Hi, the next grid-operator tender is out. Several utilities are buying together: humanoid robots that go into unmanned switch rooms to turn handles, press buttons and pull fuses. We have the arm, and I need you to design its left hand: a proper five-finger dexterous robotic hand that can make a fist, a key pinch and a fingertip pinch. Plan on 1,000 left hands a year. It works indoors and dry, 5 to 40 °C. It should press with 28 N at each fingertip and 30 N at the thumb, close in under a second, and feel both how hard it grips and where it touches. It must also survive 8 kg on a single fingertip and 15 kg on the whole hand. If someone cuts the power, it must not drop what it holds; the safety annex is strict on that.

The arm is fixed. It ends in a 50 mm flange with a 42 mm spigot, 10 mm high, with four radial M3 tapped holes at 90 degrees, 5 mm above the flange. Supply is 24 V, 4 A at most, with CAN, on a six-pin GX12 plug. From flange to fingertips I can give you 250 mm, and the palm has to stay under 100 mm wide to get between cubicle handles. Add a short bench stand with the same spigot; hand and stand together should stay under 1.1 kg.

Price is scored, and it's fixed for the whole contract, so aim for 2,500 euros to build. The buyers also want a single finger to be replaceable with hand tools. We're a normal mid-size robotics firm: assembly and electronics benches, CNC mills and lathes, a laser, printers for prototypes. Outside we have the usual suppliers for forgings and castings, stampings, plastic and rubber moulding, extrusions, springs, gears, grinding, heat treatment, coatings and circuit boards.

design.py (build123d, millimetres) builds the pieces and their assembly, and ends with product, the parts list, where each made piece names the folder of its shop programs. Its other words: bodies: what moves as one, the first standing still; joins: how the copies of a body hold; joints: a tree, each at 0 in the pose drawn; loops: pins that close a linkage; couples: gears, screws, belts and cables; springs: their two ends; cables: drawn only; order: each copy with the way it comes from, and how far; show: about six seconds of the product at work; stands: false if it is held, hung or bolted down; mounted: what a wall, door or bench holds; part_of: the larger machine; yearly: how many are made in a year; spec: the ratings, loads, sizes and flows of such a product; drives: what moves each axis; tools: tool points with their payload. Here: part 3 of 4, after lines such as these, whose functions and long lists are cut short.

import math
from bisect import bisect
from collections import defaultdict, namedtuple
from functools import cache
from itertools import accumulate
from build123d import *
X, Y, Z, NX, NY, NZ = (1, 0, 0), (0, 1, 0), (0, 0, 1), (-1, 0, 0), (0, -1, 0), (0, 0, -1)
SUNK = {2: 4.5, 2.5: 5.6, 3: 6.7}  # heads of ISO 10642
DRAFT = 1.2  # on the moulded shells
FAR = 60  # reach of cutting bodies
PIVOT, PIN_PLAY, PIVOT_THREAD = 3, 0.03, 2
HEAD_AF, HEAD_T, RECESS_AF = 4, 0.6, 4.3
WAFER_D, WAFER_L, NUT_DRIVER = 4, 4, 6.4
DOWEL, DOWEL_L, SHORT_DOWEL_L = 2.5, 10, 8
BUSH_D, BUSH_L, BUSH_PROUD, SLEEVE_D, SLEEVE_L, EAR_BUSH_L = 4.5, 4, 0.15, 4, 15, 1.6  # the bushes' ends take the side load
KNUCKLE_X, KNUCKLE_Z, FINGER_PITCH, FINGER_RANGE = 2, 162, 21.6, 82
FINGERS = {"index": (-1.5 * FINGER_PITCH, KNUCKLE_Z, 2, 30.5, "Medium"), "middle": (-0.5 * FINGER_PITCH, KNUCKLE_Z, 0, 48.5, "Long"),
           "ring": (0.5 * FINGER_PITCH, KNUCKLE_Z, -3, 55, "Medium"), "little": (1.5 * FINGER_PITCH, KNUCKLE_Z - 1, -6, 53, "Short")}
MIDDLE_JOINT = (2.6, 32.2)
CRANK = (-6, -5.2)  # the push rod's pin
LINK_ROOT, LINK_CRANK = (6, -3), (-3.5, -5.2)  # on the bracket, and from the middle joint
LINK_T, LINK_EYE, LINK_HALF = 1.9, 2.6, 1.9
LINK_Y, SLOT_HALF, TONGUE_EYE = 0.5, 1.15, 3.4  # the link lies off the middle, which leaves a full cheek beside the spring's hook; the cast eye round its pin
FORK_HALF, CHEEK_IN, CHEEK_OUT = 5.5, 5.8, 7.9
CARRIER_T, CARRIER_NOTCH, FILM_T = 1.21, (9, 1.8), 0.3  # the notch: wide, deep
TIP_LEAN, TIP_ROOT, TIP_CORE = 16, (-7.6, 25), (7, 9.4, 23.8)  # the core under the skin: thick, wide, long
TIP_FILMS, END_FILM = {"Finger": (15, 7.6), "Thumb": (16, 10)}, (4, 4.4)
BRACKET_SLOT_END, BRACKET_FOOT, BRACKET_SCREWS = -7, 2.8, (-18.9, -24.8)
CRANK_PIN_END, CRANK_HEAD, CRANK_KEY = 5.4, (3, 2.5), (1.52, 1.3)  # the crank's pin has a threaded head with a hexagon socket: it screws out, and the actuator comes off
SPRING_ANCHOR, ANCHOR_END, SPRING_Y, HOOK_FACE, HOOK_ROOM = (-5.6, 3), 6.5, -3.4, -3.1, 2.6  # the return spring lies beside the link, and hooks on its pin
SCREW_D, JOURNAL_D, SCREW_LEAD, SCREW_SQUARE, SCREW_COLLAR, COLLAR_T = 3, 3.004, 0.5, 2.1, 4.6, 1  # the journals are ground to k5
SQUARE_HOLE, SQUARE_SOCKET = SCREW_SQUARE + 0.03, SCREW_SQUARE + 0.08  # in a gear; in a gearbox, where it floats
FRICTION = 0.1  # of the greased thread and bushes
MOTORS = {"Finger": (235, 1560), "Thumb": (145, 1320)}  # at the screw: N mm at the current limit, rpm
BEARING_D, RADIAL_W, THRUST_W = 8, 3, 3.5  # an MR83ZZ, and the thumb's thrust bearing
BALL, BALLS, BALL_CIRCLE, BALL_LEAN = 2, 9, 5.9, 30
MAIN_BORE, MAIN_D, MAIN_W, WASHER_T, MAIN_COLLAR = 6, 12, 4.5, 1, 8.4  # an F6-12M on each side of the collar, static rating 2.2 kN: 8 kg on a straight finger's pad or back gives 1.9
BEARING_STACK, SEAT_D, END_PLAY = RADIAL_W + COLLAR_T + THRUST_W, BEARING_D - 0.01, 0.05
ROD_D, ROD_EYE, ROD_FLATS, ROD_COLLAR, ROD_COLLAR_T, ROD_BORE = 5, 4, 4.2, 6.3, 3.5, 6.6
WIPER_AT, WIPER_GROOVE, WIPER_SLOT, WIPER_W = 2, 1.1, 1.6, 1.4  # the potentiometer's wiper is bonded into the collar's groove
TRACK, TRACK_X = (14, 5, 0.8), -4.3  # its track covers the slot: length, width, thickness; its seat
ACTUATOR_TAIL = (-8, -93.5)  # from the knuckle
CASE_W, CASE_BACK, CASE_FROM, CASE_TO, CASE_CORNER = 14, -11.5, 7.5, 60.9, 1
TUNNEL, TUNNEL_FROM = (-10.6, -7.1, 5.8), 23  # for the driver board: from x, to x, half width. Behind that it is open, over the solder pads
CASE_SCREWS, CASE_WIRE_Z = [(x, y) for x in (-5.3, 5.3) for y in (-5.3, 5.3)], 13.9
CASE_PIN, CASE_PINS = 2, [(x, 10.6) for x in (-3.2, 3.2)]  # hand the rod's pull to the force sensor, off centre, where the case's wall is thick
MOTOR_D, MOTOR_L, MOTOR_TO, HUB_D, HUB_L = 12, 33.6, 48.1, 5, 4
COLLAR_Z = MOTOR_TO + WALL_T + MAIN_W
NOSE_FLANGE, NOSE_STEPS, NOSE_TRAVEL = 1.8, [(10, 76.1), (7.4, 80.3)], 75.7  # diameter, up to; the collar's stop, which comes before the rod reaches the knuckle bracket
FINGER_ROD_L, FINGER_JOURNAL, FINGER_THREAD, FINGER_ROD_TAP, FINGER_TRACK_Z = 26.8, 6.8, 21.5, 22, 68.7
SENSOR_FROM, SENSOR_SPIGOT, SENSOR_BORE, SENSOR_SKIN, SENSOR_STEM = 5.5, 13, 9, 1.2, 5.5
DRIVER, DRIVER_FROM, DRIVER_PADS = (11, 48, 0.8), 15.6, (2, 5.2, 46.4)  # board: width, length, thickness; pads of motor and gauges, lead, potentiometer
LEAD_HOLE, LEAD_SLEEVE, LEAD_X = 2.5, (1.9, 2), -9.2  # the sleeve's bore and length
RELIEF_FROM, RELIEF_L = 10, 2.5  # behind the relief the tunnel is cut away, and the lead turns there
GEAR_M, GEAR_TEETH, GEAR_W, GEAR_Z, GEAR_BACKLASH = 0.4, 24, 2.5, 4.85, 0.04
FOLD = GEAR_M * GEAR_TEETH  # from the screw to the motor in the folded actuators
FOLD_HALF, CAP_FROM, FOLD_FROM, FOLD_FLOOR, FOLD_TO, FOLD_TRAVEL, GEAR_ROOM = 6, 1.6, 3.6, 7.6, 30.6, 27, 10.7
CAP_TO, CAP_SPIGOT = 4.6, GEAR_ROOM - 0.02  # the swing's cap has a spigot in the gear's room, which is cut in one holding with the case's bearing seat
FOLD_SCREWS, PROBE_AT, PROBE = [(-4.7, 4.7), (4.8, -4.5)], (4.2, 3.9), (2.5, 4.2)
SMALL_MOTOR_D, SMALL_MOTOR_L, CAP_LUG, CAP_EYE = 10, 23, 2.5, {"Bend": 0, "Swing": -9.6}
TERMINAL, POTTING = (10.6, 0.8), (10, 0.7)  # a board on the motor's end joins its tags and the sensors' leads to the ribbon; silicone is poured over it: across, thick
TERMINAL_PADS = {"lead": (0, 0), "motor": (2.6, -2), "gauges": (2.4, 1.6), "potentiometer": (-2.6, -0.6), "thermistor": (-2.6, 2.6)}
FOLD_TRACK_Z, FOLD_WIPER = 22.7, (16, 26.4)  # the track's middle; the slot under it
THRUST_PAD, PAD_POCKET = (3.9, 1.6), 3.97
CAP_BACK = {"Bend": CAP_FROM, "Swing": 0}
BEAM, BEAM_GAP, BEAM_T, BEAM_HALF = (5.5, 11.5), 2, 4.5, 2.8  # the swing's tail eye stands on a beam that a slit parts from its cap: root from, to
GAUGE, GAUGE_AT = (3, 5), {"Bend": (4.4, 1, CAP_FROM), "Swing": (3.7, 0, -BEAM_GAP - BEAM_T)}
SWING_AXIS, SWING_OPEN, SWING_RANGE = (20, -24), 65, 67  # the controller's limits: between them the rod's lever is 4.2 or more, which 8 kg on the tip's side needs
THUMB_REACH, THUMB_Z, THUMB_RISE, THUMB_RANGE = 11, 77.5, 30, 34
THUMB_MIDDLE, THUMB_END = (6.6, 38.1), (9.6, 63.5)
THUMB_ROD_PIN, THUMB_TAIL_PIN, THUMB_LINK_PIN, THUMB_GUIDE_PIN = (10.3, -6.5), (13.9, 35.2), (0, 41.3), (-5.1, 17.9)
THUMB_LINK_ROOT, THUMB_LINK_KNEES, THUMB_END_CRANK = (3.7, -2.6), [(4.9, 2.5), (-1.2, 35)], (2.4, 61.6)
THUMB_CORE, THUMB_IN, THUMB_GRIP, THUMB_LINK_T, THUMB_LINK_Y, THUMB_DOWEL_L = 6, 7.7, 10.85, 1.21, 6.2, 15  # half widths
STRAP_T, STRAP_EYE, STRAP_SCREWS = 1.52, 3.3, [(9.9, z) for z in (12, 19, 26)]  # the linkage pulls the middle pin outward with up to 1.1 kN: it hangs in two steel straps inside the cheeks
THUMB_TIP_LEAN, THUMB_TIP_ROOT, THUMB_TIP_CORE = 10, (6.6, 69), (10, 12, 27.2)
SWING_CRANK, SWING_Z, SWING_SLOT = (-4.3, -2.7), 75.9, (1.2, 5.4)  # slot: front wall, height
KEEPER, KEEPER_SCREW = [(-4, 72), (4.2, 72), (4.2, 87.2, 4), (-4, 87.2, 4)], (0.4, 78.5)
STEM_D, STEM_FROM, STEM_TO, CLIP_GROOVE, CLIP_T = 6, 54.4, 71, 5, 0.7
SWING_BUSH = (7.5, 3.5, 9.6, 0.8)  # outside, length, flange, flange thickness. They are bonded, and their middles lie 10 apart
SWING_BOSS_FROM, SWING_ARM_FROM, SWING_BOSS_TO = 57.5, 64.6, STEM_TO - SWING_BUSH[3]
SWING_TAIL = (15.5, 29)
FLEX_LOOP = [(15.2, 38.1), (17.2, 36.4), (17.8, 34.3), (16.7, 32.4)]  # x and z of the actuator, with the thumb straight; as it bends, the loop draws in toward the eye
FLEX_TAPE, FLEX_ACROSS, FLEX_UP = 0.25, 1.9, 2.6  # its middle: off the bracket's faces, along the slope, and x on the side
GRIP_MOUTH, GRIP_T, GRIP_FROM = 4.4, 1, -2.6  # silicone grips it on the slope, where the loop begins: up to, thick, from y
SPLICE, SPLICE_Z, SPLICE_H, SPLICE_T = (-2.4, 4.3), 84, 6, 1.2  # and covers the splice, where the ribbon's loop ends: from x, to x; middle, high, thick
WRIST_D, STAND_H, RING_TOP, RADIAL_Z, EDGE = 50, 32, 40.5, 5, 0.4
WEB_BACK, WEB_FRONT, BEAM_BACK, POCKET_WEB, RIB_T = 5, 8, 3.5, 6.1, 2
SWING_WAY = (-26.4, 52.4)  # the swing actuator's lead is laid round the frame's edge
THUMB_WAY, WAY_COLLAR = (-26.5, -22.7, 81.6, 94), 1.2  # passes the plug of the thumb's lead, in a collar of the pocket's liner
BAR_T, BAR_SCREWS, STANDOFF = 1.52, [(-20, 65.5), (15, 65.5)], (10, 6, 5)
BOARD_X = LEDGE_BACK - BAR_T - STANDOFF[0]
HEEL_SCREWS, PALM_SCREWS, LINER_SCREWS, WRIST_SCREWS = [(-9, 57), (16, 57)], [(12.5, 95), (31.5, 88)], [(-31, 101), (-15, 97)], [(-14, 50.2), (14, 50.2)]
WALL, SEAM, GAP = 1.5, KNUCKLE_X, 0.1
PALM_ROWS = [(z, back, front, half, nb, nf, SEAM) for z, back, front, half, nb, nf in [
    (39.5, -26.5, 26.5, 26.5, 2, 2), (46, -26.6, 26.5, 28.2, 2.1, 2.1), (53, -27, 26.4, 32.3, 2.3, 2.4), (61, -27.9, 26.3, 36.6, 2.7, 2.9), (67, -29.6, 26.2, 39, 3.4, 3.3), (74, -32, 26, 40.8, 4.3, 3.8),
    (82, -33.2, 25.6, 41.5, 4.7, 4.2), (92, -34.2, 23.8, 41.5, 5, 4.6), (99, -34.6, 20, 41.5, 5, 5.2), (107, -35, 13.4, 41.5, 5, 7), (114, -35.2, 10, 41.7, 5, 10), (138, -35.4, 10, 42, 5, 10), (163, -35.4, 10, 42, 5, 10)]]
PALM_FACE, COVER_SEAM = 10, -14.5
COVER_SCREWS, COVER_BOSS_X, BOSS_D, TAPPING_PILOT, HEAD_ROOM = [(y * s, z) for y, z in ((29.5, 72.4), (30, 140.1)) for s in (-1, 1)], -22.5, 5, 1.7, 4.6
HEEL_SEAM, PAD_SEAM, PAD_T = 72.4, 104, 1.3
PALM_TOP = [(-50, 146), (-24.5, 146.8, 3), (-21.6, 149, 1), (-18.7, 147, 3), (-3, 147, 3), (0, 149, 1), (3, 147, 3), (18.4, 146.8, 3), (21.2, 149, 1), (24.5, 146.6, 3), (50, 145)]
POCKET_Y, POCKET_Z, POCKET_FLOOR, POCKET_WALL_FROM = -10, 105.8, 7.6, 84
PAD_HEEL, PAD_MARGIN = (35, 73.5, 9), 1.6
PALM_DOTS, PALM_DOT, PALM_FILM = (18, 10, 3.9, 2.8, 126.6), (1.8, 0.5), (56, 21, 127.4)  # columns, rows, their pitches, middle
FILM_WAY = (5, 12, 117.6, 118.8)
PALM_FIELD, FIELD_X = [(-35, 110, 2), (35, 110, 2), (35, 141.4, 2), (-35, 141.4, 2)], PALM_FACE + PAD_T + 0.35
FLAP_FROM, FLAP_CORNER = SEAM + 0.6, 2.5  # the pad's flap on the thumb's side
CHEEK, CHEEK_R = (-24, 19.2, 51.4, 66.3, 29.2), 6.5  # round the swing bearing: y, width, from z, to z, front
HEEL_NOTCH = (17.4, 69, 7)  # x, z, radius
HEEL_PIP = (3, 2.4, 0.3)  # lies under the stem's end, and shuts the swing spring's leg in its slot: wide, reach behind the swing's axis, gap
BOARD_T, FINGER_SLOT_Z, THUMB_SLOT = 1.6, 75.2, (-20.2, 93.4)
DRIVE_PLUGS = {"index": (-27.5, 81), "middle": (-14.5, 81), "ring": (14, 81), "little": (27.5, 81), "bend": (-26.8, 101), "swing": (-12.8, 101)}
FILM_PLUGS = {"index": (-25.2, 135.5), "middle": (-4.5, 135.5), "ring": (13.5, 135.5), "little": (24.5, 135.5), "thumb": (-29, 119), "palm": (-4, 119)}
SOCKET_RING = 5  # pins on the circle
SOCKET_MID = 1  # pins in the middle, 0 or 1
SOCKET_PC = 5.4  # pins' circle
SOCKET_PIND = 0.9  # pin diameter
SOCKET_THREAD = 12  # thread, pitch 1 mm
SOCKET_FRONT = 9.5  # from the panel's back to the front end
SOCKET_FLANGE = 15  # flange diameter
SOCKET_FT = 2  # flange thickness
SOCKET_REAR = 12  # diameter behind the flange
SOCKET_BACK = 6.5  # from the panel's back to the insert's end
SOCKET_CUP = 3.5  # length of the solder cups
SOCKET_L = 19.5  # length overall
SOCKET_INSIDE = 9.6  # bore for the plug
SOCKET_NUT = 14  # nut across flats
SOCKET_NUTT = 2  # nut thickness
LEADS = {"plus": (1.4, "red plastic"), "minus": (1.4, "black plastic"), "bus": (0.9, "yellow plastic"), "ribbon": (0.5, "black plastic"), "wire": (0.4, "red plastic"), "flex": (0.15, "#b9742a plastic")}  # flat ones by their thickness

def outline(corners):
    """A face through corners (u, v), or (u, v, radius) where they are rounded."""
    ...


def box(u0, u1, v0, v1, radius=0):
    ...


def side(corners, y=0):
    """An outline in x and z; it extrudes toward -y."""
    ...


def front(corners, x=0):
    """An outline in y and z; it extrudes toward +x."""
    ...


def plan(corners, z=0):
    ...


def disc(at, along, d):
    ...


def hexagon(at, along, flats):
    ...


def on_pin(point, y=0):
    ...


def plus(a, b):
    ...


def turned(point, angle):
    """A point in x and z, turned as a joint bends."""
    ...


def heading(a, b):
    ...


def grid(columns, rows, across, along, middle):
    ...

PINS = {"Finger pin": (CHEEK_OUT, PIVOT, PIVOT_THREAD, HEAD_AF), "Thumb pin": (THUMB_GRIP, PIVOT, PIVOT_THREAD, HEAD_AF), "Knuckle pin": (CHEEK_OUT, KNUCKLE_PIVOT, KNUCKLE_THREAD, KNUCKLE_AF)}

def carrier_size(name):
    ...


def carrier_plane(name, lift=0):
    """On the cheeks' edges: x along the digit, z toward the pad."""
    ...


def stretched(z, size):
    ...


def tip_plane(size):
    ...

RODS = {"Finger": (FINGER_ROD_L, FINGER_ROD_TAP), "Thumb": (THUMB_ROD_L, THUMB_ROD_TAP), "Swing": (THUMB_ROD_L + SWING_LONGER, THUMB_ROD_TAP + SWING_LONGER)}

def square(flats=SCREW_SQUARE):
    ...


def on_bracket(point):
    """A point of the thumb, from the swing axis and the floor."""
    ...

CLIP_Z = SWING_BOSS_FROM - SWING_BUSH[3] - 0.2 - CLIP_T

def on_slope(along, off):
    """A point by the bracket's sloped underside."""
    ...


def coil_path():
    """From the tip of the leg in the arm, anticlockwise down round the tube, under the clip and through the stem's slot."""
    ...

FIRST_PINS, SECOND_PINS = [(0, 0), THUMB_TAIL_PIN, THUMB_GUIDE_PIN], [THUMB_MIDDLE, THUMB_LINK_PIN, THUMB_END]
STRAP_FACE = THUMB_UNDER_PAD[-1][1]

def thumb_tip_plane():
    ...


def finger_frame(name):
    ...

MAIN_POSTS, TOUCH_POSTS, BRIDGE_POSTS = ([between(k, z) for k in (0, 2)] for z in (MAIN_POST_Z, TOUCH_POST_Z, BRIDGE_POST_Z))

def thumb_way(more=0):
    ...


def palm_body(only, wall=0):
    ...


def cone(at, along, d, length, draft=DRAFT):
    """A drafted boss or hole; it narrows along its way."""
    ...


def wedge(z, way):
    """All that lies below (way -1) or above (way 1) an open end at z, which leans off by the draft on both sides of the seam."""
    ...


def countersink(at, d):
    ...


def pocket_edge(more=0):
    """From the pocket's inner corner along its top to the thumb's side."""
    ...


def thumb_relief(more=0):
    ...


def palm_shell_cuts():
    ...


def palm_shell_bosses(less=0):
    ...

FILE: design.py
@cache
def make_palm_shell():
    cuts, bosses, sinks = palm_shell_cuts(), palm_shell_bosses(), [countersink((PALM_FACE, *place), 2) for place in PALM_SCREWS + BRIDGE_POSTS]
    with BuildPart() as room:
        add(palm_body(1, WALL))
        add(bosses, mode=Mode.SUBTRACT)
        for place in BRIDGE_POSTS:
            extrude(disc((WEB_FRONT, *place), X, 6.4), 2, mode=Mode.SUBTRACT)
    with BuildPart() as shell:
        add(palm_body(1))
        add([room.part, *cuts], mode=Mode.SUBTRACT)
        add(sinks, mode=Mode.SUBTRACT)
        extrude(front(box(*FILM_WAY, 0.5), PALM_FACE + 1), -3, mode=Mode.SUBTRACT)
    return shell.part


def palm_pad_outline():
    y, z, r = PAD_HEEL
    return [*PALM_TOP, (50, PAD_SEAM), (y, PAD_SEAM), PAD_HEEL, (POCKET_Y + PAD_MARGIN, z, r), *pocket_edge(PAD_MARGIN)[:2], *pocket_edge(0.5)[2:]]


@cache
def make_palm_pad():
    relief, shell = thumb_relief(PAD_T), palm_body(1) - thumb_relief()
    x, z = FLAP_FROM + FLAP_CORNER, PAD_SEAM + FLAP_CORNER + 0.3
    corner = side(box(0, x, PAD_SEAM - 1, z), -FAR / 2) - disc((x, -FAR / 2, z), Y, 2 * FLAP_CORNER + 0.2)
    with BuildPart() as pad:
        add(palm_body(1, -PAD_T))
        add(relief, mode=Mode.SUBTRACT)
        extrude(front(palm_pad_outline(), FLAP_FROM), FAR, mode=Mode.INTERSECT)
        extrude(corner, FAR / 2, dir=NY, mode=Mode.SUBTRACT)
        extrude(front(PALM_FIELD, PALM_FACE + 0.6), FIELD_X - PALM_FACE - 0.6, taper=20)
        add(shell, mode=Mode.SUBTRACT)
        extrude(front(box(-PALM_FILM[0] / 2, PALM_FILM[0] / 2, PALM_FILM[2] - PALM_FILM[1] / 2, PALM_FILM[2] + PALM_FILM[1] / 2), PALM_FACE - 1), FILM_T + 1, mode=Mode.SUBTRACT)
        add([cone((FIELD_X, y, z), X, *PALM_DOT, 40) for y, z in grid(*PALM_DOTS)])
    return pad.part


def cheek(wall=0):
    y, width, low, high, face = CHEEK
    block = Solid.extrude_taper(front(box(y - width / 2 + wall, y + width / 2 - wall, low + wall, high + 14, CHEEK_R + 0.8 - wall), WEB_BACK + 1), (face - wall - WEB_BACK - 1, 0, 0), DRAFT)
    return block.fillet(CHEEK_R - wall, block.faces().sort_by(Axis.X)[-1].edges())


def heel_cuts():
    """The open ends, and the relief that the thumb swings in."""
    high = CHEEK[3]
    relief = extrude(front([(-50, high + 0.4), (-10, high + 0.4, 3), (-10, 90), (-50, 90)], PALM_FACE), 30, taper=-DRAFT)
    return [wedge(RING_TOP, -1), wedge(HEEL_SEAM, 1), relief]


def heel_notch():
    x, z, r = HEEL_NOTCH
    return cone((x, -FAR, z), Y, 2 * r + 1.2, FAR - 30.5)


def heel_pip():
    (x, y), (wide, reach, gap) = SWING_AXIS, HEEL_PIP
    return extrude(front(box(y - wide / 2, y + wide / 2, RING_TOP, STEM_FROM - gap), x - reach), CHEEK[4] - x + reach, taper=-DRAFT)


@cache
def make_heel_cover():
    cuts, pip = heel_cuts(), heel_pip()
    with BuildPart() as room:
        add([palm_body(1, WALL), cheek(WALL)])
        add([cone((30, y, z), NX, BOSS_D + 0.7, 30 - WEB_FRONT, 0.8) for y, z in HEEL_SCREWS], mode=Mode.SUBTRACT)
        add(pip, mode=Mode.SUBTRACT)
    with BuildPart() as cover:
        add([palm_body(1), cheek()])
        add([room.part, *cuts], mode=Mode.SUBTRACT)
        add(heel_notch(), mode=Mode.SUBTRACT)
        add([cone((WEB_FRONT, y, z), X, TAPPING_PILOT + 0.1, 12, 0.6) for y, z in HEEL_SCREWS], mode=Mode.SUBTRACT)
    return cover.part


def liner_outline():
    """Across z: the side strip between the seams, and the pocket's floor."""
    half = PALM_ROWS[7][3]
    return [(SEAM, -half), (PALM_FACE + 0.4, 0.3 - half, 1.2), (PALM_FACE + 0.2, 2 - half, 0.8), (POCKET_FLOOR, 3.4 - half, 1.5), (POCKET_FLOOR, POCKET_Y), (POCKET_WEB, POCKET_Y), (POCKET_WEB, 1.8 - half, 0.5), (SEAM, WALL - half)]


@cache
def make_pocket_liner():
    sinks = [countersink((POCKET_FLOOR, *place), 2) for place in LINER_SCREWS]
    with BuildPart() as liner:
        extrude(plan(liner_outline(), HEEL_SEAM), 40)
        extrude(front([(-50, HEEL_SEAM + GAP), (POCKET_Y - 2 * GAP, HEEL_SEAM + GAP), *pocket_edge(-2 * GAP)], SEAM), 15, taper=DRAFT, mode=Mode.INTERSECT)
        extrude(front(thumb_way(WAY_COLLAR), POCKET_WEB), BEAM_BACK + 0.2 - POCKET_WEB, taper=DRAFT)
        extrude(front(thumb_way(-0.1), BEAM_BACK), POCKET_FLOOR + 0.5 - BEAM_BACK, taper=-DRAFT, mode=Mode.SUBTRACT)
        add(sinks, mode=Mode.SUBTRACT)
    return liner.part


# ======== Bought parts
@cache
def make_screw(standard, d, length):
    head, high = {"ISO4762": {1.6: (3, 1.6), 2: (3.8, 2), 3: (5.5, 3)}, "ISO7045": {1.6: (3.2, 1.3), 2: (4, 1.6), 2.5: (5, 2.1)}, "TAPPING": {2.2: (4.2, 1.8)}, "wafer": {2: (WAFER_D, HEAD_T)},
                  "ISO10642": {k: (v, 0) for k, v in SUNK.items()}}[standard][d]
    r, point = d / 2, 0.8 * d if standard == "TAPPING" else 0.12 * d
    crown = {"ISO4762": [(r, 0), (head / 2, 0), (head / 2, high, 0.1 * d)], "ISO10642": [(r, r - head / 2), (head / 2, 0)], "wafer": [(r, 0), (head / 2, 0), (head / 2, high, 0.3)]}
    with BuildPart() as screw:
        revolve(side([(0, -length), (max(r - point, 0.2), -length), (r, point - length), *crown.get(standard, [(r, 0), (head / 2, 0), (head / 2, high, 0.55 * high)]), (0, high)]), Axis.Z)
        if standard in ("ISO4762", "ISO10642"):
            extrude(hexagon((0, 0, high), NZ, 0.66 * d if high == 0 else 0.8 * d), 0.44 * d, mode=Mode.SUBTRACT)
        else:
            for a, b in ((0.28 * head, 0.06 * head), (0.06 * head, 0.28 * head)):
                extrude(plan(box(-a, a, -b, b), high), -0.6 * high, mode=Mode.SUBTRACT)
    return screw.part


@cache
def make_dowel(d, length):
    with BuildPart() as dowel:
        Cylinder(d / 2, length, align=(Align.CENTER, Align.CENTER, Align.MIN))
        chamfer(dowel.edges().filter_by(GeomType.CIRCLE), d / 10)
    return dowel.part


@cache
def make_ring(bore, d, length):
    """Bought bearings' rings, the sleeve, the gauge rosette and the thermistor."""
    with BuildPart() as ring:
        revolve(side(box(bore / 2, d / 2, 0, length)), Axis.Z)
    return ring.part


@cache
def make_ball():
    with BuildPart() as ball:
        Sphere(BALL / 2)
    return ball.part


@cache
def make_gear_motor(d, length, hub):
    """Coreless motor and planetary gearbox; z = 0 is the gearbox's face."""
    r = d / 2 - 0.02
    with BuildPart() as motor:
        revolve(side([(0, -hub), (HUB_D / 2 + 0.05, -hub), (HUB_D / 2 + 0.05, 0), (r, 0), (r, -0.35 * length), (r - 0.2, -0.35 * length - 0.2), (r, -0.35 * length - 0.4), (r, 0.5 - length), (r - 0.5, -length), (0, -length)]), Axis.Z)
    return motor.part


@cache
def make_motor_output(shaft):
    """With a square shaft of that length, or a square socket."""
    with BuildPart() as output:
        extrude(disc((0, 0, -0.05), NZ, HUB_D), HUB_L - 0.1)
        extrude(plan(square(SCREW_SQUARE if shaft else SQUARE_SOCKET), -0.05), shaft or -3.2, mode=Mode.ADD if shaft else Mode.SUBTRACT)
    return output.part


@cache
def make_film(length, width, thick=FILM_T):
    with BuildPart() as film:
        extrude(plan(box(-length / 2, length / 2, -width / 2, width / 2, 0.8)), thick)
    return film.part


@cache
def make_wiper():
    with BuildPart() as wiper:
        extrude(plan(box(TRACK_X, -ROD_D / 2, -WIPER_W / 2, WIPER_W / 2)), WIPER_GROOVE / 2 - 0.02, both=True)
    return wiper.part


@cache
def make_standoff():
    length, stud, flats = STANDOFF
    with BuildPart() as standoff:
        extrude(hexagon((0, 0, 0), Z, flats), length)
        extrude(disc((0, 0, 0), NZ, 2.5), stud)
        extrude(disc((0, 0, length), NZ, 2.5), 6, mode=Mode.SUBTRACT)
    return standoff.part


@cache
def make_clip():
    with BuildPart() as clip:
        with BuildSketch():
            Circle(5.5)
            Circle(CLIP_GROOVE / 2, mode=Mode.SUBTRACT)
            add(outline([(0, -2.05), (-3, -2.05), (-6, -3.5), (-6, 3.5), (-3, 2.05), (0, 2.05)]), mode=Mode.SUBTRACT)
        extrude(amount=CLIP_T)
    return clip.part


def make_socket_shell():
    with BuildPart() as shell:
        with BuildSketch(Plane.XY.offset(-SOCKET_BACK)):
            Circle(SOCKET_REAR / 2)
        extrude(amount=SOCKET_BACK)
        with BuildSketch(Plane.XY.offset(-SOCKET_FT)):
            Circle(SOCKET_FLANGE / 2)
        extrude(amount=SOCKET_FT)
        with BuildSketch():
            Circle(SOCKET_THREAD / 2)
        extrude(amount=SOCKET_FRONT)
        chamfer(shell.faces().sort_by(Axis.Z)[-1].edges(), 0.4)
        Cylinder(SOCKET_INSIDE / 2, 3 * SOCKET_L, mode=Mode.SUBTRACT)
        with Locations((0, SOCKET_INSIDE / 2, 0)):  # the slot for the plug's key
            Box(2.2, 1.2, SOCKET_FRONT + 1, align=(Align.CENTER, Align.CENTER, Align.MIN), mode=Mode.SUBTRACT)
    return shell.part


def make_socket_insert():
    with BuildPart() as insert:
        with Locations((0, 0, -SOCKET_BACK)):
            Cylinder(SOCKET_INSIDE / 2 - 0.03, SOCKET_BACK + 1, align=(Align.CENTER, Align.CENTER, Align.MIN))
        with PolarLocations(SOCKET_PC / 2, SOCKET_RING, start_angle=90 + 180 / SOCKET_RING):
            Cylinder(SOCKET_PIND / 2 - 0.015, 3 * SOCKET_L, mode=Mode.SUBTRACT)
        if SOCKET_MID:
            Cylinder(SOCKET_PIND / 2 - 0.015, 3 * SOCKET_L, mode=Mode.SUBTRACT)
    return insert.part


def make_socket_pins():
    with BuildPart() as pins:
        with BuildSketch(Plane.XY.offset(-SOCKET_BACK - SOCKET_CUP)) as ends:
            with PolarLocations(SOCKET_PC / 2, SOCKET_RING, start_angle=90 + 180 / SOCKET_RING):
                Circle(SOCKET_PIND / 2)
            if SOCKET_MID:
                Circle(SOCKET_PIND / 2)
        extrude(amount=SOCKET_L - 2)
        chamfer(pins.faces().group_by(Axis.Z)[-1].edges(), 0.2 * SOCKET_PIND)
        with BuildSketch(Plane.XY.offset(-SOCKET_BACK - SOCKET_CUP)):  # hollow ends for the solder
            with PolarLocations(SOCKET_PC / 2, SOCKET_RING, start_angle=90 + 180 / SOCKET_RING):
                Circle(0.32 * SOCKET_PIND)
            if SOCKET_MID:
                Circle(0.32 * SOCKET_PIND)
        extrude(amount=SOCKET_CUP - 0.5, mode=Mode.SUBTRACT)
    return pins.part


def make_socket_nut():
    with BuildPart() as nut:
        with BuildSketch(Plane.XY.offset(2)):
            RegularPolygon(SOCKET_NUT / 2, 6, major_radius=False)
            Circle(SOCKET_THREAD / 2 + 0.04, mode=Mode.SUBTRACT)
        extrude(amount=SOCKET_NUTT)
    return nut.part


# ======== Where each copy stands, what it moves with, and how it goes in
PLACES, BODIES, JOINS, JOINTS, LOOPS, COUPLES, DRIVES, TOOLS, CABLES, HOOKED = defaultdict(list), defaultdict(list, palm=[]), [], [], [], [], [], [], [], []


def fit(piece, place, body="palm", **joins):
    """Places a copy, joins it (press=, glue=) to another, and gives its name."""
    PLACES[piece].append(place)
    name = f"{piece}-{len(PLACES[piece])}"
    BODIES[body].append(name)
    JOINS.extend([name, other, how] for how, other in joins.items())
    return name


def facing(at, along):
    return Plane(at, z_dir=along).location


def point(frame, at=(0, 0, 0)):
    return [round(v, 3) for v in (frame * Pos(*at)).position]


def way(frame, along):
    return [round(v, 5) for v in (frame * Pos(*along)).position - frame.position]


def put(copies, frame=Location(), along=None, travel=0):
    step = {"put": copies if isinstance(copies, list) else [copies]}
    return {**step, "from": way(frame, along), "travel": travel} if along else step


def carry(copies, frame, *moves):
    return {**put(copies), "path": [way(frame, move) for move in moves]}

def group(name, steps):
    return {"group": name, "steps": steps}


def hinge(name, on, moves, frame, at=(0, 0, 0), axis=Y, span=None):
    JOINTS.append({"name": name, "type": "hinge", "on": on, "moves": moves, "at": point(frame, at), "axis": way(frame, axis), **({"range": list(span)} if span else {})})


def loop(a, b, frame, at=(0, 0, 0), axis=Y):
    LOOPS.append({"between": [a, b], "at": point(frame, at), "axis": way(frame, axis)})


def through(body, frame, *points):
    return [(body, Vector(point(frame, p))) for p in points]


def cable(kind, *stretches):
    """A lead through the points of its stretches, smooth at each."""
    (d, finish), stops = LEADS[kind], [stop for stretch in stretches for stop in stretch]
    legs = [(b - a).normalized() for (_, a), (_, b) in zip(stops, stops[1:])]
    ways = [(a + b).normalized() for a, b in zip(legs[:1] + legs, legs + legs[-1:])]
    CABLES.append({"d": d, "finish": finish, "through": [[body, [round(v, 2) for v in p], [round(v, 3) for v in w]] for (body, p), w in zip(stops, ways)]})


def in_hand(*points):
    return through("palm", Location(), *points)


def plug(place, out, high=1.5):
    """Out of a plug on a board, up (out 1) or down (-1)."""
    (y, z), x = place, BOARD_X - BOARD_T - high
    return in_hand((x, y, z), (x, y, z + 0.8 * out))


def film_notch(name, body, frame, y):
    """From the end of a pad's film down through its carrier's notch."""
    x = CARRIER_NOTCH[1] - 0.6 - carrier_size(name)[0] / 2
    return through(body, frame * carrier_plane(name).location, (x, -y, CARRIER_T), (x, -y, 0))


def pivot(piece, frame, at, body, screw="Wafer screw"):
    """A hexagon-headed pin and its screw."""
    grip = PINS[piece][0]
    return [put(fit(piece, frame * facing(on_pin(at, grip), Y), body), frame, Y, 2 * grip + 4), put(fit(screw, frame * facing(on_pin(at, -grip), NY), body), frame, NY, 8)]


def dowel(piece, frame, at, length, body, y=0, **joins):
    return fit(piece, frame * facing(on_pin(at, y - length / 2), Y), body, **joins)


SPRING_LENGTHS = {}


def return_spring(piece, frame, y, ends, bodies, pins):
    """Hooked behind two pins of these diameters."""
    a, b = (Vector(on_pin(end, y)) for end in ends)
    along = (b - a).normalized()
    a, b = a - along * pins[0] / 2, b + along * pins[1] / 2
    SPRING_LENGTHS[piece] = round((b - a).length, 2)
    copy = fit(piece, frame * facing(a, along), bodies[0])
    HOOKED.append({"copy": copy, "from": [bodies[0], point(frame, a)], "to": [bodies[1], point(frame, b)]})
    return copy


def main_bearing(at, name, screw, seat):
    """at: the shaft washer's outer face, z toward the housing washer."""
    return [fit("Main bearing shaft washer", at, f"{name} screw", press=screw), fit("Main bearing housing washer", at * Pos(0, 0, MAIN_W - WASHER_T), f"{name} case", glue=seat)]


def thrust_bearing(at, name, screw, seat):
    """Shaft washer, balls and housing washer, from at along its z. The balls are set in grease."""
    balls = [fit("Thrust ball", at * Rot(0, 0, 360 * k / BALLS) * Pos(BALL_CIRCLE / 2, 0, THRUST_W / 2), f"{name} case") for k in range(BALLS)]
    return [fit("Thrust bearing shaft washer", at, f"{name} screw", glue=screw), *balls, fit("Thrust bearing housing washer", at * Pos(0, 0, THRUST_W) * Rot(180, 0, 0), f"{name} case", glue=seat)]


def screw_drive(name, kind, frame, collar, reach, span, rod_turn=0):
    """Lead screw and push rod in an actuator's frame."""
    case, turning, sliding = f"{name} case", f"{name} screw", f"{name} rod"
    screw, rod = fit(f"{kind} lead screw", frame * Pos(0, 0, collar), turning), fit(f"{kind} push rod", frame * Pos(0, 0, reach) * Rot(0, 0, rod_turn), sliding)
    JOINTS.append({"name": f"{name} stroke", "type": "slide", "on": case, "moves": sliding, "at": point(frame, (0, 0, reach)), "axis": way(frame, Z), "range": [round(v - reach, 2) for v in span]})
    hinge(f"{name} screw", case, turning, frame, (0, 0, collar), Z)
    COUPLES.append({"follows": f"{name} screw", "drive": f"{name} stroke", "ratio": -360 / SCREW_LEAD, "between": [screw, rod]})
    return screw, rod


def potentiometer(name, kind, frame, reach, middle, rod, housing):
    track = fit("Position track", frame * Plane((TRACK_X, 0, middle), x_dir=Z, z_dir=NX).location, f"{name} case", glue=housing)
    return put([track, fit("Position wiper", frame * Pos(0, 0, reach - RODS[kind][0] + WIPER_AT), f"{name} rod", glue=rod)], frame, NX, 5)


def lever(a, b, pivot=(0, 0)):
    """Of a rod from a to b."""
    return abs((a[0] - pivot[0]) * (b[1] - pivot[1]) - (a[1] - pivot[1]) * (b[0] - pivot[0])) / math.dist(a, b)


def drive(joint, by, motor, ends, travel, drag=0):
    """Rates a joint from its motor, its screw and its least lever. ends: the actuator's two pins and the pivot, at both ends of the travel; drag: what friction takes off the lever."""
    (torque, turns), flank = MOTORS[motor], SCREW_D - 0.65 * SCREW_LEAD
    arm = flank / 2 * math.tan(math.atan(SCREW_LEAD / math.pi / flank) + math.atan(FRICTION / math.cos(math.pi / 6)))
    peak, stroke = torque / arm * (min(lever(*end) for end in ends) - drag) / 1000, abs(math.dist(*ends[0][:2]) - math.dist(*ends[1][:2]))
    # Peak is at the current limit, for the fifth of a second that a squeeze takes; rated is at half that current, a quarter of the time.
    # No brake is fitted: the screw locks itself, and holds any load without current
    DRIVES.append({"joint": joint, "by": by, "rated": round(peak / 2, 2), "peak": round(peak, 2), "speed": round(travel * turns * SCREW_LEAD / 60 / stroke), "brake": True})


def finger_actuator(name, frame, reach):
    """One thrust bearing takes the push of a grasp, its twin the pull of a load on the finger's back."""
    span, body = [math.dist(ACTUATOR_TAIL, turned(CRANK, a)) for a in (0, FINGER_RANGE)], f"{name} case"
    screw, rod = screw_drive(name, "Finger", frame, COLLAR_Z, reach, span)
    case, nose = fit("Actuator case", frame, body), fit("Actuator nose", frame, body)
    push = main_bearing(frame * Pos(0, 0, COLLAR_Z) * Rot(180, 0, 0), name, screw, case)
    pull = main_bearing(frame * Pos(0, 0, COLLAR_Z + COLLAR_T), name, screw, case)
    motor = [fit("Finger gear motor", frame * Pos(0, 0, MOTOR_TO), body, glue=case), fit("Finger motor output", frame * Pos(0, 0, MOTOR_TO), f"{name} screw")]
    board = fit("Driver board", frame * Plane((TUNNEL[1], 0, DRIVER_FROM), x_dir=Z, z_dir=NX).location, body, glue=case)  # on insulating tape
    sleeve, relief = fit("Wire sleeve", frame * facing((TUNNEL[1] - DRIVER[2] - 0.1, 0, CASE_WIRE_Z), X), body, glue=case), fit("Lead strain relief", frame, body, glue=case)
    screws = [fit("Cap screw", frame * Pos(x, y, CASE_TO + NOSE_FLANGE), body) for x, y in CASE_SCREWS]
    top, (y, z), (inner_pads, lead_pads, track_pads) = TUNNEL[1] - DRIVER[2], DRIVE_PLUGS[name], (DRIVER_FROM + v for v in DRIVER_PADS)
    lane = min(max(y, -25.4), 25.4)
    off = lane - frame.position.Y
    cable("ribbon", plug((y, z), -1), in_hand((BOARD_X - 2.4, lane, z - 4.3), (BOARD_X - BOARD_T / 2, lane, FINGER_SLOT_Z), (BOARD_X + 1.5, lane, z - 5.8)),
          through(body, frame, (LEAD_X, off / 3, RELIEF_FROM - 2.7), (LEAD_X, 0, RELIEF_FROM - 0.4), (LEAD_X, 0, RELIEF_FROM + RELIEF_L), (LEAD_X - 0.5, 0, CASE_WIRE_Z), (LEAD_X - 0.3, 0, inner_pads), (top - 0.3, 0, lead_pads)))
    for s, end in ((1, [(-4, 0.5, CASE_WIRE_Z), (-2, 0.5, MOTOR_TO - MOTOR_L)]), (-1, [(-3.2, -0.5, CASE_WIRE_Z - 0.2), (-1.3, -0.5, SENSOR_SPIGOT - 1.5), (-1.2, -0.5, SENSOR_FROM + SENSOR_SKIN + FILM_T)])):
        cable("wire", through(body, frame, (top - 0.2, 3.4 * s, inner_pads), (top - 0.9, 1.8 * s, CASE_WIRE_Z + 1), (top - 0.4, 0.6 * s, CASE_WIRE_Z + 0.1), (top + 2, 0.5 * s, CASE_WIRE_Z), *end))
    end = DRIVER_FROM + DRIVER[1]
    cable("wire", through(body, frame, (top - 0.2, 0, track_pads), (top - 0.3, 0, end), (TUNNEL[1], 0, end + 1.1), (TRACK_X - TRACK[2] - 0.2, 0, end + 2.6)))
    sensor, pins = fit("Force sensor", frame, body), [dowel("Sensor pin", frame, pin, CASE_W, body, glue=case) for pin in CASE_PINS]  # retaining compound
    rosette = fit("Gauge rosette", frame * Pos(0, 0, SENSOR_FROM + SENSOR_SKIN), body, glue=sensor)
    # All wires are soldered last, on pads that lie open; then the lead is potted.
    return motor, group(f"{name} actuator", [
        put(screw), put(push, frame, NZ, 12), put(pull, frame, Z, 28), put(rod, frame, Z, 26), put(nose, frame, Z, 40), put(case, frame, NZ, 16), put(screws, frame, Z, 12),
        potentiometer(name, "Finger", frame, reach, FINGER_TRACK_Z, rod, nose), put(motor, frame, NZ, 44), put(board, frame, NZ, 60), put(sleeve, frame, NX, 6),
        group(f"{name} sensor", [put(sensor), put(rosette, frame, Z, 8)]), put(f"@{name} sensor", frame, NZ, 12), put(pins, frame, Y, 18), {"put": [relief], "in_place": "poured"}])


ON_TERMINAL = FOLD_TO + TERMINAL[1] + 0.25


def terminal(pads):
    """Where a lead ends on a folded actuator's terminal board."""
    return (*plus((FOLD, 0), TERMINAL_PADS[pads]), ON_TERMINAL)


def folded_actuator(name, kind, frame, reach, span, rod_turn=0):
    """A thrust bearing in the case takes the pull. The swing works in push, and has a second one in its cap."""
    body, turning, size, collar = f"{name} case", f"{name} motor", "Thumb" if kind == "Bend" else kind, FOLD_FLOOR + RADIAL_W
    screw, rod = screw_drive(name, size, frame, collar, reach, span, rod_turn)
    case, cap = fit("Folded case", frame, body), fit(f"{kind} sensing cap", frame, body)
    pull = thrust_bearing(frame * Pos(0, 0, collar + COLLAR_T), name, screw, case)
    rings = [fit("Ball bearing inner ring", frame * Pos(0, 0, FOLD_FLOOR), f"{name} screw", press=screw), fit("Ball bearing outer ring", frame * Pos(0, 0, FOLD_FLOOR), body, press=case)]
    motor_at = frame * Pos(FOLD, 0, FOLD_FLOOR) * Rot(180, 0, 0)
    mesh = Rot(0, 0, 180 / GEAR_TEETH)
    motor = [fit("Thumb gear motor", motor_at, body, glue=case), fit("Thumb motor output", frame * Pos(FOLD, 0, FOLD_FLOOR) * mesh * Rot(180, 0, 0), turning)]
    wheel, pinion = fit("Spur gear", frame * Pos(0, 0, GEAR_Z), f"{name} screw", glue=screw), fit("Spur gear", frame * Pos(FOLD, 0, GEAR_Z) * mesh, turning, glue=motor[1])  # keyed by their squares
    probe = fit("Motor thermistor", frame * Pos(*PROBE_AT, FOLD_TO - PROBE[1] + 0.2), body, glue=case)
    x, y, z = GAUGE_AT[kind]
    gauge = fit("Strain gauge", frame * Pos(x, y, z - FILM_T), body, glue=cap)
    board = fit("Terminal board", frame * Pos(FOLD, 0, FOLD_TO), body, glue=motor[0])
    potting = fit("Terminal potting", frame * Pos(FOLD, 0, FOLD_TO + TERMINAL[1]), body, glue=board)
    corner, under, over, flat = (FOLD + 4.4, 4.4), CAP_BACK[kind] - 0.2, FOLD_TO + 0.3, FOLD_TO + 0.12
    if kind == "Bend":
        push, down = [fit("Thrust pad", frame * Pos(0, 0, CAP_TO - THRUST_PAD[1]), body, glue=cap)], [(FOLD + 4.1, 4.2, under)]
    else:
        push = thrust_bearing(frame * Pos(0, 0, GEAR_Z - END_PLAY) * Rot(180, 0, 0), name, screw, cap)
        down = [(FOLD + 4.1, 4.1, under), (BEAM[1] + 0.6, 1, z + 1.5), (BEAM[1] + 0.1, 0.4, z - 0.3), (BEAM[1] - 1.5, 0, z - 0.3)]
    cable("wire", through(body, frame, terminal("thermistor"), (PROBE_AT[0] + 1.2, PROBE_AT[1] - 0.7, ON_TERMINAL + 0.1), (*PROBE_AT, over + 0.2), (*PROBE_AT, FOLD_TO)))
    cable("flex", through(body, frame, terminal("potentiometer"), (4.6, -2.6, ON_TERMINAL), (3, -3.2, over), (1.6, -3.4, flat), (-3, -3, flat), (TRACK_X - 0.7, -1.6, flat), (TRACK_X - TRACK[2] - 0.1, -1, FOLD_TRACK_Z + TRACK[0] / 2 - 0.5)))
    cable("flex", through(body, frame, terminal("gauges"), (FOLD + 3.9, 3.9, ON_TERMINAL), (*corner, FOLD_TO - 0.4), (*corner, under + 0.6), *down, (x + GAUGE[0] / 2, y, z - 0.2)))
    screws = [fit("Cap screw" if kind == "Bend" else "Long cap screw", frame * facing((*place, CAP_BACK[kind]), NZ), body) for place in FOLD_SCREWS]
    hinge(f"{name} motor", body, turning, frame, (FOLD, 0, GEAR_Z), Z)
    COUPLES.append({"follows": f"{name} motor", "drive": f"{name} screw", "ratio": -1, "between": [pinion, wheel]})
    return motor, group(f"{name} actuator", [
        put(screw), *(put(part, frame, Z, 26) for part in pull), put(rings, frame, NZ, 22), put(rod, frame, Z, 22), put(case, frame, Z, 45), put(motor, frame, Z, 32), put(wheel, frame, NZ, 8), put(pinion, frame, NZ, 8),
        put(probe, frame, Z, 14), potentiometer(name, size, frame, reach, FOLD_TRACK_Z, rod, case),
        group(f"{name} cap", [put(cap), *(put(part, frame, Z, 6) for part in push[::-1]), put(gauge, frame, NZ, 10)]), put(f"@{name} cap", frame, NZ, 8), put(screws, frame, NZ, 10),
        put(board, frame, Z, 8), {"put": [potting], "in_place": "poured"}])


def crossing(a, ra, b, rb):
    """Of the two points that lie ra from a and rb from b, the one behind the line from a to b."""
    d = math.dist(a, b)
    return plus(a, turned((0, ra), heading(a, b) - math.degrees(math.acos((ra * ra + d * d - rb * rb) / (2 * ra * d)))))


def padded(name, frame, body, segment, pad):
    carrier = fit(f"{name} pad carrier", frame * carrier_plane(name).location, body, glue=segment)
    film = fit(f"{name} pad film", frame * carrier_plane(name, CARRIER_T).location, body, glue=carrier)
    return [put(carrier, frame, X, 6), put(film, frame, X, 6), put(fit(pad, frame, body, glue=segment), frame, X, 28)]


def tipped(name, frame, core, size, body, segment, skin):
    """The two films on a tip's core, and the skin that is pulled over them."""
    at = frame * core.location
    films = [fit(f"{name} tip film", at * Plane((size[0] / 2, 0, size[2] - TIP_FILMS[name][0] / 2 - 0.5), x_dir=Z, z_dir=X).location, body, glue=segment), fit("End film", at * Pos(0.6, 0, size[2]), body, glue=segment)]
    tip, face = fit(skin, frame, body, glue=segment), size[0] / 2 + FILM_T / 2
    cable("flex", through(body, at, (face, 0, size[2] - 0.5), (face, 0, size[2] - 0.1), (face - 0.25, 0, size[2] + FILM_T / 2), (0.6 + END_FILM[0] / 2, 0, size[2] + FILM_T / 2)))
    return tip, [put(films[0], at, X, 6), put(films[1], at, Z, 6), put(tip, at, Z, 55)]


def finger(name):
    _, _, _, bend, size = FINGERS[name]
    base, inner, outer, link = finger_frame(name), f"{name} inner", f"{name} outer", f"{name} link"
    joint, crank, link_end = turned(MIDDLE_JOINT, bend), turned(CRANK, bend), plus(MIDDLE_JOINT, LINK_CRANK)
    pin = crossing(LINK_ROOT, math.dist(LINK_ROOT, link_end), joint, math.hypot(*LINK_CRANK))
    first = base * Rot(0, bend, 0)
    second = base * Pos(on_pin(joint)) * Rot(0, heading(joint, pin) - heading((0, 0), LINK_CRANK), 0)
    coupler = base * Pos(on_pin(LINK_ROOT)) * Rot(0, heading(LINK_ROOT, pin) - heading(LINK_ROOT, link_end), 0) * Pos(-LINK_ROOT[0], 0, -LINK_ROOT[1])
    cylinder = base * Pos(on_pin(ACTUATOR_TAIL)) * Rot(0, heading(ACTUATOR_TAIL, crank), 0)
    hinge(name, "palm", inner, base, span=(-bend, FINGER_RANGE - bend))
    hinge(f"{name} middle joint", inner, outer, second)
    hinge(f"{name} link", "palm", link, base, on_pin(LINK_ROOT))
    hinge(f"{name} tail", "palm", f"{name} case", cylinder)
    loop(link, outer, base, on_pin(pin))
    loop(f"{name} rod", inner, base, on_pin(crank))
    motor, actuator = finger_actuator(name, cylinder, math.dist(ACTUATOR_TAIL, crank))
    bracket, segment, end = fit("Knuckle bracket", base), fit("Inner segment", first, inner), fit(f"{size} outer segment", second, outer)
    bushes = [[put(fit(piece, frame * facing((0, s * (FORK_HALF + BUSH_PROUD - BUSH_L), 0), (0, s, 0)), body, **join), frame, (0, s, 0), 8) for s in (1, -1)]
              for piece, frame, body, join in (("Knuckle bush", base, "palm", {"press": bracket}), ("Pivot bush", second, outer, {"glue": end}))]
    tip, skin = tipped("Finger", second, tip_plane(size), TIP_CORE, outer, end, f"{size} fingertip")
    (y, z), out, face = FILM_PLUGS[name], -1 if name == "little" else 1, TIP_CORE[0] / 2 + FILM_T / 2
    cable("flex", plug((y, z), 1, 0.6), in_hand((BOARD_X - BOARD_T / 2, y, z + 1.8), (BOARD_X + 1.3, y, z + 0.8)), through("palm", base, (-16.5, 6.3 * out, -26.6), (-11, 6.3 * out, -24), (-3.6, 5.4 * out, -16), (-2.9, 3 * out, -10.5), (-2.9, 0, -6)),
          through(inner, first, (-3, 0, 0.5), (-3.2, 2.4, 6.5), (2, 3.4, 10), (7, 3.4, 8.4)), film_notch("Finger", inner, first, 3.4)[::-1])
    cable("flex", film_notch("Finger", inner, first, -3.4), through(inner, first, (8.4, -3.4, 7), (7.2, -3.2, 16), (5.6, 0, 26.5)), through(outer, second, (2.7, 0, 0.2), (0, 0, 3), (-4, 0, 5.6), (-6.4, 0, stretched(17, size))),
          through(outer, second * tip_plane(size).location, (face, 0, -2), (face, 0, 1), (face, 0, TIP_CORE[2] - TIP_FILMS["Finger"][0] - 0.5)))
    drive(name, motor, "Finger", [(ACTUATOR_TAIL, turned(CRANK, a)) for a in (0, FINGER_RANGE)], FINGER_RANGE)
    TOOLS.append({"on": tip, "at": point(second, (3.5, 0, stretched(47, size))), "payload_kg": 2.85})
    steps = [put(bracket), *bushes[0], put(fit("Finger link", coupler * Plane.XZ.offset(-LINK_Y - LINK_T / 2).location, link), coupler, (0.7, 0, 0.7), 14), put(dowel("Link pin", base, LINK_ROOT, DOWEL_L, "palm", press=bracket), base, Y, 14),
             group(outer, [put(end), *bushes[1], *skin]), put(f"@{outer}", second, (-0.5, 0, 0.87), 16), put(dowel("Link pin", second, LINK_CRANK, DOWEL_L, outer, DOWEL_L / 2 - FORK_HALF, glue=end), base, Y, 14),
             put(return_spring(f"{name.title()} spring", first, SPRING_Y, (turned(pin, -bend), SPRING_ANCHOR), (outer, inner), (DOWEL, CASE_PIN)), first, NY, 12),
             put(segment, first, NX, 30), *pivot("Finger pin", first, MIDDLE_JOINT, inner), put(dowel("Sensor pin", first, SPRING_ANCHOR, CASE_W, inner, CASE_W / 2 - ANCHOR_END, glue=segment), base, Y, 18),
             actuator, put(f"@{name} actuator", cylinder, NZ, 30),
             put(fit("Crank pin", first * facing(on_pin(CRANK, CRANK_PIN_END), Y), inner), base, Y, 18),
             *padded("Finger", first, inner, segment, "Inner pad"), *pivot("Knuckle pin", first, (0, 0), inner, "Knuckle screw"),
             put(dowel("Link pin", cylinder, (0, 0), DOWEL_L, "palm"), base, Y, 14)]
    screws = [fit("Bracket screw", base * facing((WEB_FRONT - KNUCKLE_X, 0, z), X)) for z in BRACKET_SCREWS]
    return [group(f"{name} finger", steps), put(f"@{name} finger", base, NX, 100), *(put(screw, base, X, 12) for screw in screws)]

def thumb(frame_copy):
    post = Pos(*SWING_AXIS, 0)
    base = post * Plane((THUMB_REACH, 0, THUMB_Z), x_dir=on_pin(turned((-1, 0), 90 - THUMB_RISE)), z_dir=on_pin(turned((0, 1), 90 - THUMB_RISE))).location
    swing, first, second, end, links = "thumb bracket", "thumb first", "thumb second", "thumb end", ("thumb first links", "thumb second links")
    hinge("thumb swing", "palm", swing, post, (0, 0, STEM_TO), NZ, (SWING_OPEN - SWING_RANGE, SWING_OPEN))
    hinge("thumb bend", swing, first, base, span=(0, THUMB_RANGE))
    hinge("thumb middle joint", first, second, base, on_pin(THUMB_MIDDLE))
    hinge("thumb end joint", second, end, base, on_pin(THUMB_END))
    hinge(links[0], swing, links[0], base, on_pin(THUMB_LINK_ROOT))
    hinge(links[1], first, links[1], base, on_pin(THUMB_TAIL_PIN))
    hinge("bend tail", first, "bend case", base, on_pin(THUMB_TAIL_PIN))
    loop(links[0], second, base, on_pin(THUMB_LINK_PIN))
    loop(links[1], end, base, on_pin(THUMB_END_CRANK))
    loop("bend rod", swing, base, on_pin(THUMB_ROD_PIN))
    span = [math.dist(THUMB_TAIL_PIN, turned(THUMB_ROD_PIN, -a)) for a in (THUMB_RANGE, 0)]
    cylinder = base * Pos(on_pin(THUMB_TAIL_PIN)) * Rot(0, heading(THUMB_TAIL_PIN, THUMB_ROD_PIN), 0)
    motor, actuator = folded_actuator("bend", "Bend", cylinder, span[1], span)
    drive("thumb bend", motor, "Thumb", [(THUMB_TAIL_PIN, turned(THUMB_ROD_PIN, -a)) for a in (0, THUMB_RANGE)], THUMB_RANGE)
    bracket, one, two, three = fit("Swing bracket", post, swing), fit("Thumb first segment", base, first), fit("Thumb second segment", base, second), fit("Thumb end segment", base, end)
    plates = [[fit(piece, base * Plane.XZ.offset(y).location, body) for y in (-THUMB_LINK_Y - THUMB_LINK_T, THUMB_LINK_Y)] for piece, body in zip(("Thumb first link", "Thumb second link"), links)]
    keeper_y = -THUMB_CORE - THUMB_LINK_T
    straps = []
    for s, y in ((1, -THUMB_IN), (-1, THUMB_IN - STRAP_T)):
        strap, name = fit("Thumb strap", base * Plane.XZ.offset(y).location, first, glue=one), f"strap {len(PLACES['Thumb strap'])}"
        bush = fit("Ear bush", base * facing(on_pin(THUMB_MIDDLE, s * THUMB_LINK_Y), (0, s, 0)), first, glue=strap)
        straps += [group(name, [put(strap), put(bush, base, (0, s, 0), 6)]), put(f"@{name}", base, Z, 36),
                   put([fit("Strap screw", base * facing(on_pin(at, s * STRAP_FACE), (0, s, 0)), first) for at in STRAP_SCREWS], base, (0, s, 0), 8)]
    tip, skin = tipped("Thumb", base, thumb_tip_plane(), THUMB_TIP_CORE, end, three, "Thumb tip")
    face, slot_z, beside = THUMB_TIP_CORE[0] / 2 + FILM_T / 2, THUMB_SLOT[1] + 2.6, THUMB_CORE + FLEX_TAPE
    lane = lambda lift: in_hand((BOARD_X - BOARD_T / 2, -21.4, slot_z + lift / 2), (-14, -22.2, 94 + lift), (-4, -22.2, 88.5 + lift), (0.8, -22.3, 87.6 + lift), (BEAM_BACK, -23.5, 87.2 + lift), (WEB_FRONT, -23.8, 87 + lift))
    # Both leads lie in a loop in the pocket, which the swing draws out. The ribbon ends on the bracket's side, and the actuator's flexible circuit crosses the bend.
    slack = lambda z: in_hand((9.8, -21.5, z + 1), (9.8, -14.6, z), (12.3, -12, z), (14.8, -14.6, z))
    cable("ribbon", plug(DRIVE_PLUGS["bend"], -1), in_hand((BOARD_X - 3.4, -23.6, slot_z + 1)), lane(-0.6), slack(SPLICE_Z),
          through(swing, post, (SPLICE[0] - 1.8, beside + 1, SPLICE_Z), (SPLICE[0], beside + 0.35, SPLICE_Z), (0, beside + 0.35, SPLICE_Z)))
    over_edge = [(-4.6, beside), (-0.9, beside), (-0.35, beside), (0.07, beside - 0.18), (FLEX_TAPE, beside - 0.6), (FLEX_TAPE, beside - 1.2), (FLEX_TAPE, 1.6)]
    cable("flex", through(swing, post, (0, beside, SPLICE_Z), (FLEX_UP - 0.7, beside, SPLICE_Z - 0.9), (FLEX_UP, beside, SPLICE_Z - SPLICE_H / 2), (FLEX_UP, beside, SWING_Z + SWING_SLOT[1] / 2),
                          *(on_pin(on_slope(FLEX_ACROSS, off), y) for off, y in over_edge), on_pin(on_slope(FLEX_ACROSS + 0.5, FLEX_TAPE), 0.5),
                          *(on_pin(on_slope(GRIP_MOUTH + along, FLEX_TAPE + off)) for along, off in ((-1, 0), (0, 0.2), (0.9, 0.65)))),
          through("bend case", cylinder, *map(on_pin, FLEX_LOOP), (FOLD + POTTING[0] / 2, 0, ON_TERMINAL + 0.2), (FOLD + 2.6, 0, ON_TERMINAL + 0.25), terminal("lead")))
    cable("flex", plug(FILM_PLUGS["thumb"], -1, 0.6), in_hand((-25, -26, 113), (-25.5, -22.5, 103), (-23.5, -21.4, slot_z + 1.6)), lane(0.8), slack(85.4), through(swing, post, (-5, 2.4, 86.4), (-4.4, 1.4, 88)),
          through(first, base, (18.9, -2, 4)), film_notch("Thumb", first, base, -2)[::-1])
    cable("flex", film_notch("Thumb", first, base, 3.4), through(first, base, (18.85, 4.8, 5.6), (18.7, 6.8, 7.4), (17.5, 6.9, 13), (17.6, 6.9, 33)), through(second, base, (16.6, 5, 40), (14.6, 3, 47), (14.6, 3, 50)), film_notch("Thumb middle", second, base, 3)[::-1])
    cable("flex", film_notch("Thumb middle", second, base, -3), through(second, base, (14.4, -2.6, 53), (13.7, 0, 61)), through(end, base, (13.5, 0, 64), (12.7, 0, 66.4), (11.2, 0, 68)),
          through(end, base * thumb_tip_plane().location, (face - 0.3, 0, 3), (face, 0, 8), (face, 0, THUMB_TIP_CORE[2] - TIP_FILMS["Thumb"][0] - 0.5)))
    TOOLS.append({"on": tip, "at": point(base, (19, 0, 92)), "payload_kg": 3.06})
    steps = [put(bracket), put(dowel("Pivot sleeve", base, (0, 0), SLEEVE_L, swing, glue=bracket), post, Y, 18), put(dowel("Thumb link pin", base, THUMB_LINK_ROOT, THUMB_DOWEL_L, swing, press=bracket), post, Y, 18),
             put(fit("Keeper plate", post * Plane.XZ.offset(THUMB_CORE).location, swing), post, NY, 6), put(fit("Keeper screw", post * facing(on_pin(KEEPER_SCREW, keeper_y), NY), swing), post, NY, 8),
             actuator, put("@bend actuator", cylinder, NZ, 16), put(fit("Rod pin", post * facing(on_pin(on_bracket(THUMB_ROD_PIN), keeper_y), NY), swing, press=bracket), post, NY, 18),
             *({"put": [fit(piece, post, swing, glue=bracket)], "in_place": "poured"} for piece in ("Flex strain relief", "Splice strain relief")),
             put(plates[0][0], base, Y, 6), put(plates[0][1], base, NY, 6), put(one, base, NX, 40), *pivot("Thumb pin", base, (0, 0), first), *pivot("Thumb pin", base, THUMB_GUIDE_PIN, first), *straps,
             group(end, [put(three), put(dowel("Pivot sleeve", base, THUMB_END, SLEEVE_L, end, glue=three), base, Y, 18), put(dowel("Thumb link pin", base, THUMB_END_CRANK, THUMB_DOWEL_L, end, glue=three), base, Y, 18),
                         *skin, put(plates[1][0], base, Y, 6), put(plates[1][1], base, NY, 6)]),
             put(two, base, Z, 20), put(f"@{end}", base, (0.3, 0, 0.95), 40), *pivot("Thumb pin", base, THUMB_TAIL_PIN, first),
             *(step for at in SECOND_PINS for step in pivot("Thumb pin", base, at, second)),
             put(return_spring("Thumb spring", base, 0, (THUMB_LINK_PIN, THUMB_END_CRANK), (second, end), (PIVOT, DOWEL)), base, X, 25), *padded("Thumb", base, first, one, "Thumb pad"), *padded("Thumb middle", base, second, two, "Thumb middle pad")]
    # The swing actuator lies across the heel, its motor under its screw.
    crank = lambda a: plus(SWING_AXIS, turned(SWING_CRANK, a))
    span = [math.dist(SWING_TAIL, crank(a)) + CAP_EYE["Swing"] for a in (SWING_OPEN, SWING_OPEN - SWING_RANGE)]
    cylinder = Plane((*SWING_TAIL, SWING_Z), x_dir=NZ, z_dir=Vector(crank(0)) - Vector(SWING_TAIL)).offset(-CAP_EYE["Swing"]).location
    hinge("swing tail", "palm", "swing case", Location(), (*SWING_TAIL, SWING_Z), Z)
    loop("swing rod", swing, Location(), (*crank(0), SWING_Z), Z)
    motor, actuator = folded_actuator("swing", "Swing", cylinder, math.dist(SWING_TAIL, crank(0)) + CAP_EYE["Swing"], span, 90)
    cable("ribbon", plug(DRIVE_PLUGS["swing"], -1), in_hand((BOARD_X - 3.4, -16.4, slot_z + 1.2), (BOARD_X - BOARD_T / 2, -19.1, slot_z), (-15.4, -19.2, 92), (-14.6, -19.2, 78), (-14, -15, 66), (-9.5, -16, 58.2), (1, -23.5, 54), (WEB_BACK + 1.5, *SWING_WAY), (10, -23, 53), (11, -15.5, 57.5)),
          through("swing case", cylinder, (FOLD + 9, -3, ON_TERMINAL + 0.8), (FOLD + TERMINAL[0] / 2, -0.6, ON_TERMINAL + 0.05), terminal("lead")))
    overhung = (2 * SWING_Z - SWING_BOSS_FROM - SWING_BOSS_TO) / (SWING_BOSS_TO - SWING_BOSS_FROM + SWING_BUSH[3] - SWING_BUSH[1])  # the two bushes' loads, by the rod's
    drive("thumb swing", motor, "Thumb", [(SWING_TAIL, crank(a), SWING_AXIS) for a in (SWING_OPEN, SWING_OPEN - SWING_RANGE)], SWING_RANGE, FRICTION * STEM_D / 2 * overhung)
    bushes = [fit("Swing bush", post * place, glue=frame_copy) for place in (Pos(0, 0, SWING_BOSS_TO - SWING_BUSH[1]), Pos(0, 0, SWING_BOSS_FROM + SWING_BUSH[1]) * Rot(180, 0, 0))]
    pins = [fit("Link pin", Pos(*crank(0), STEM_TO + 0.2), swing, press=bracket), fit("Link pin", Pos(*SWING_TAIL, SWING_Z - DOWEL_L / 2), glue=frame_copy)]
    coil, path = fit("Swing spring", post), coil_path()
    HOOKED.append({"copy": coil, "from": ["palm", point(post, path[0] @ 1)], "to": [swing, point(post, path[-1] @ 1)]})
    return [put(bushes[0], post, Z, 10), put(bushes[1], post, NZ, 10), group("thumb", steps), carry("@thumb", post, (0, 0, 19), (40, 0, 0)), put(fit("Stem clip", post * Pos(0, 0, CLIP_Z), swing), post, X, 14), put(coil, post, NZ, 14),
            actuator, {**carry("@swing actuator", post, (4.3, 18, 0), (40, 0, 0)), "turn": {"at": [*crank(0), SWING_Z], "axis": list(NZ), "angle": 13.5}}, put(pins[0], post, Z, 14), put(pins[1], post, Z, 14)]


def screws(piece, x, places, along):
    return put([fit(piece, facing((x, y, z), along)) for y, z in places], Location(), along, 26)
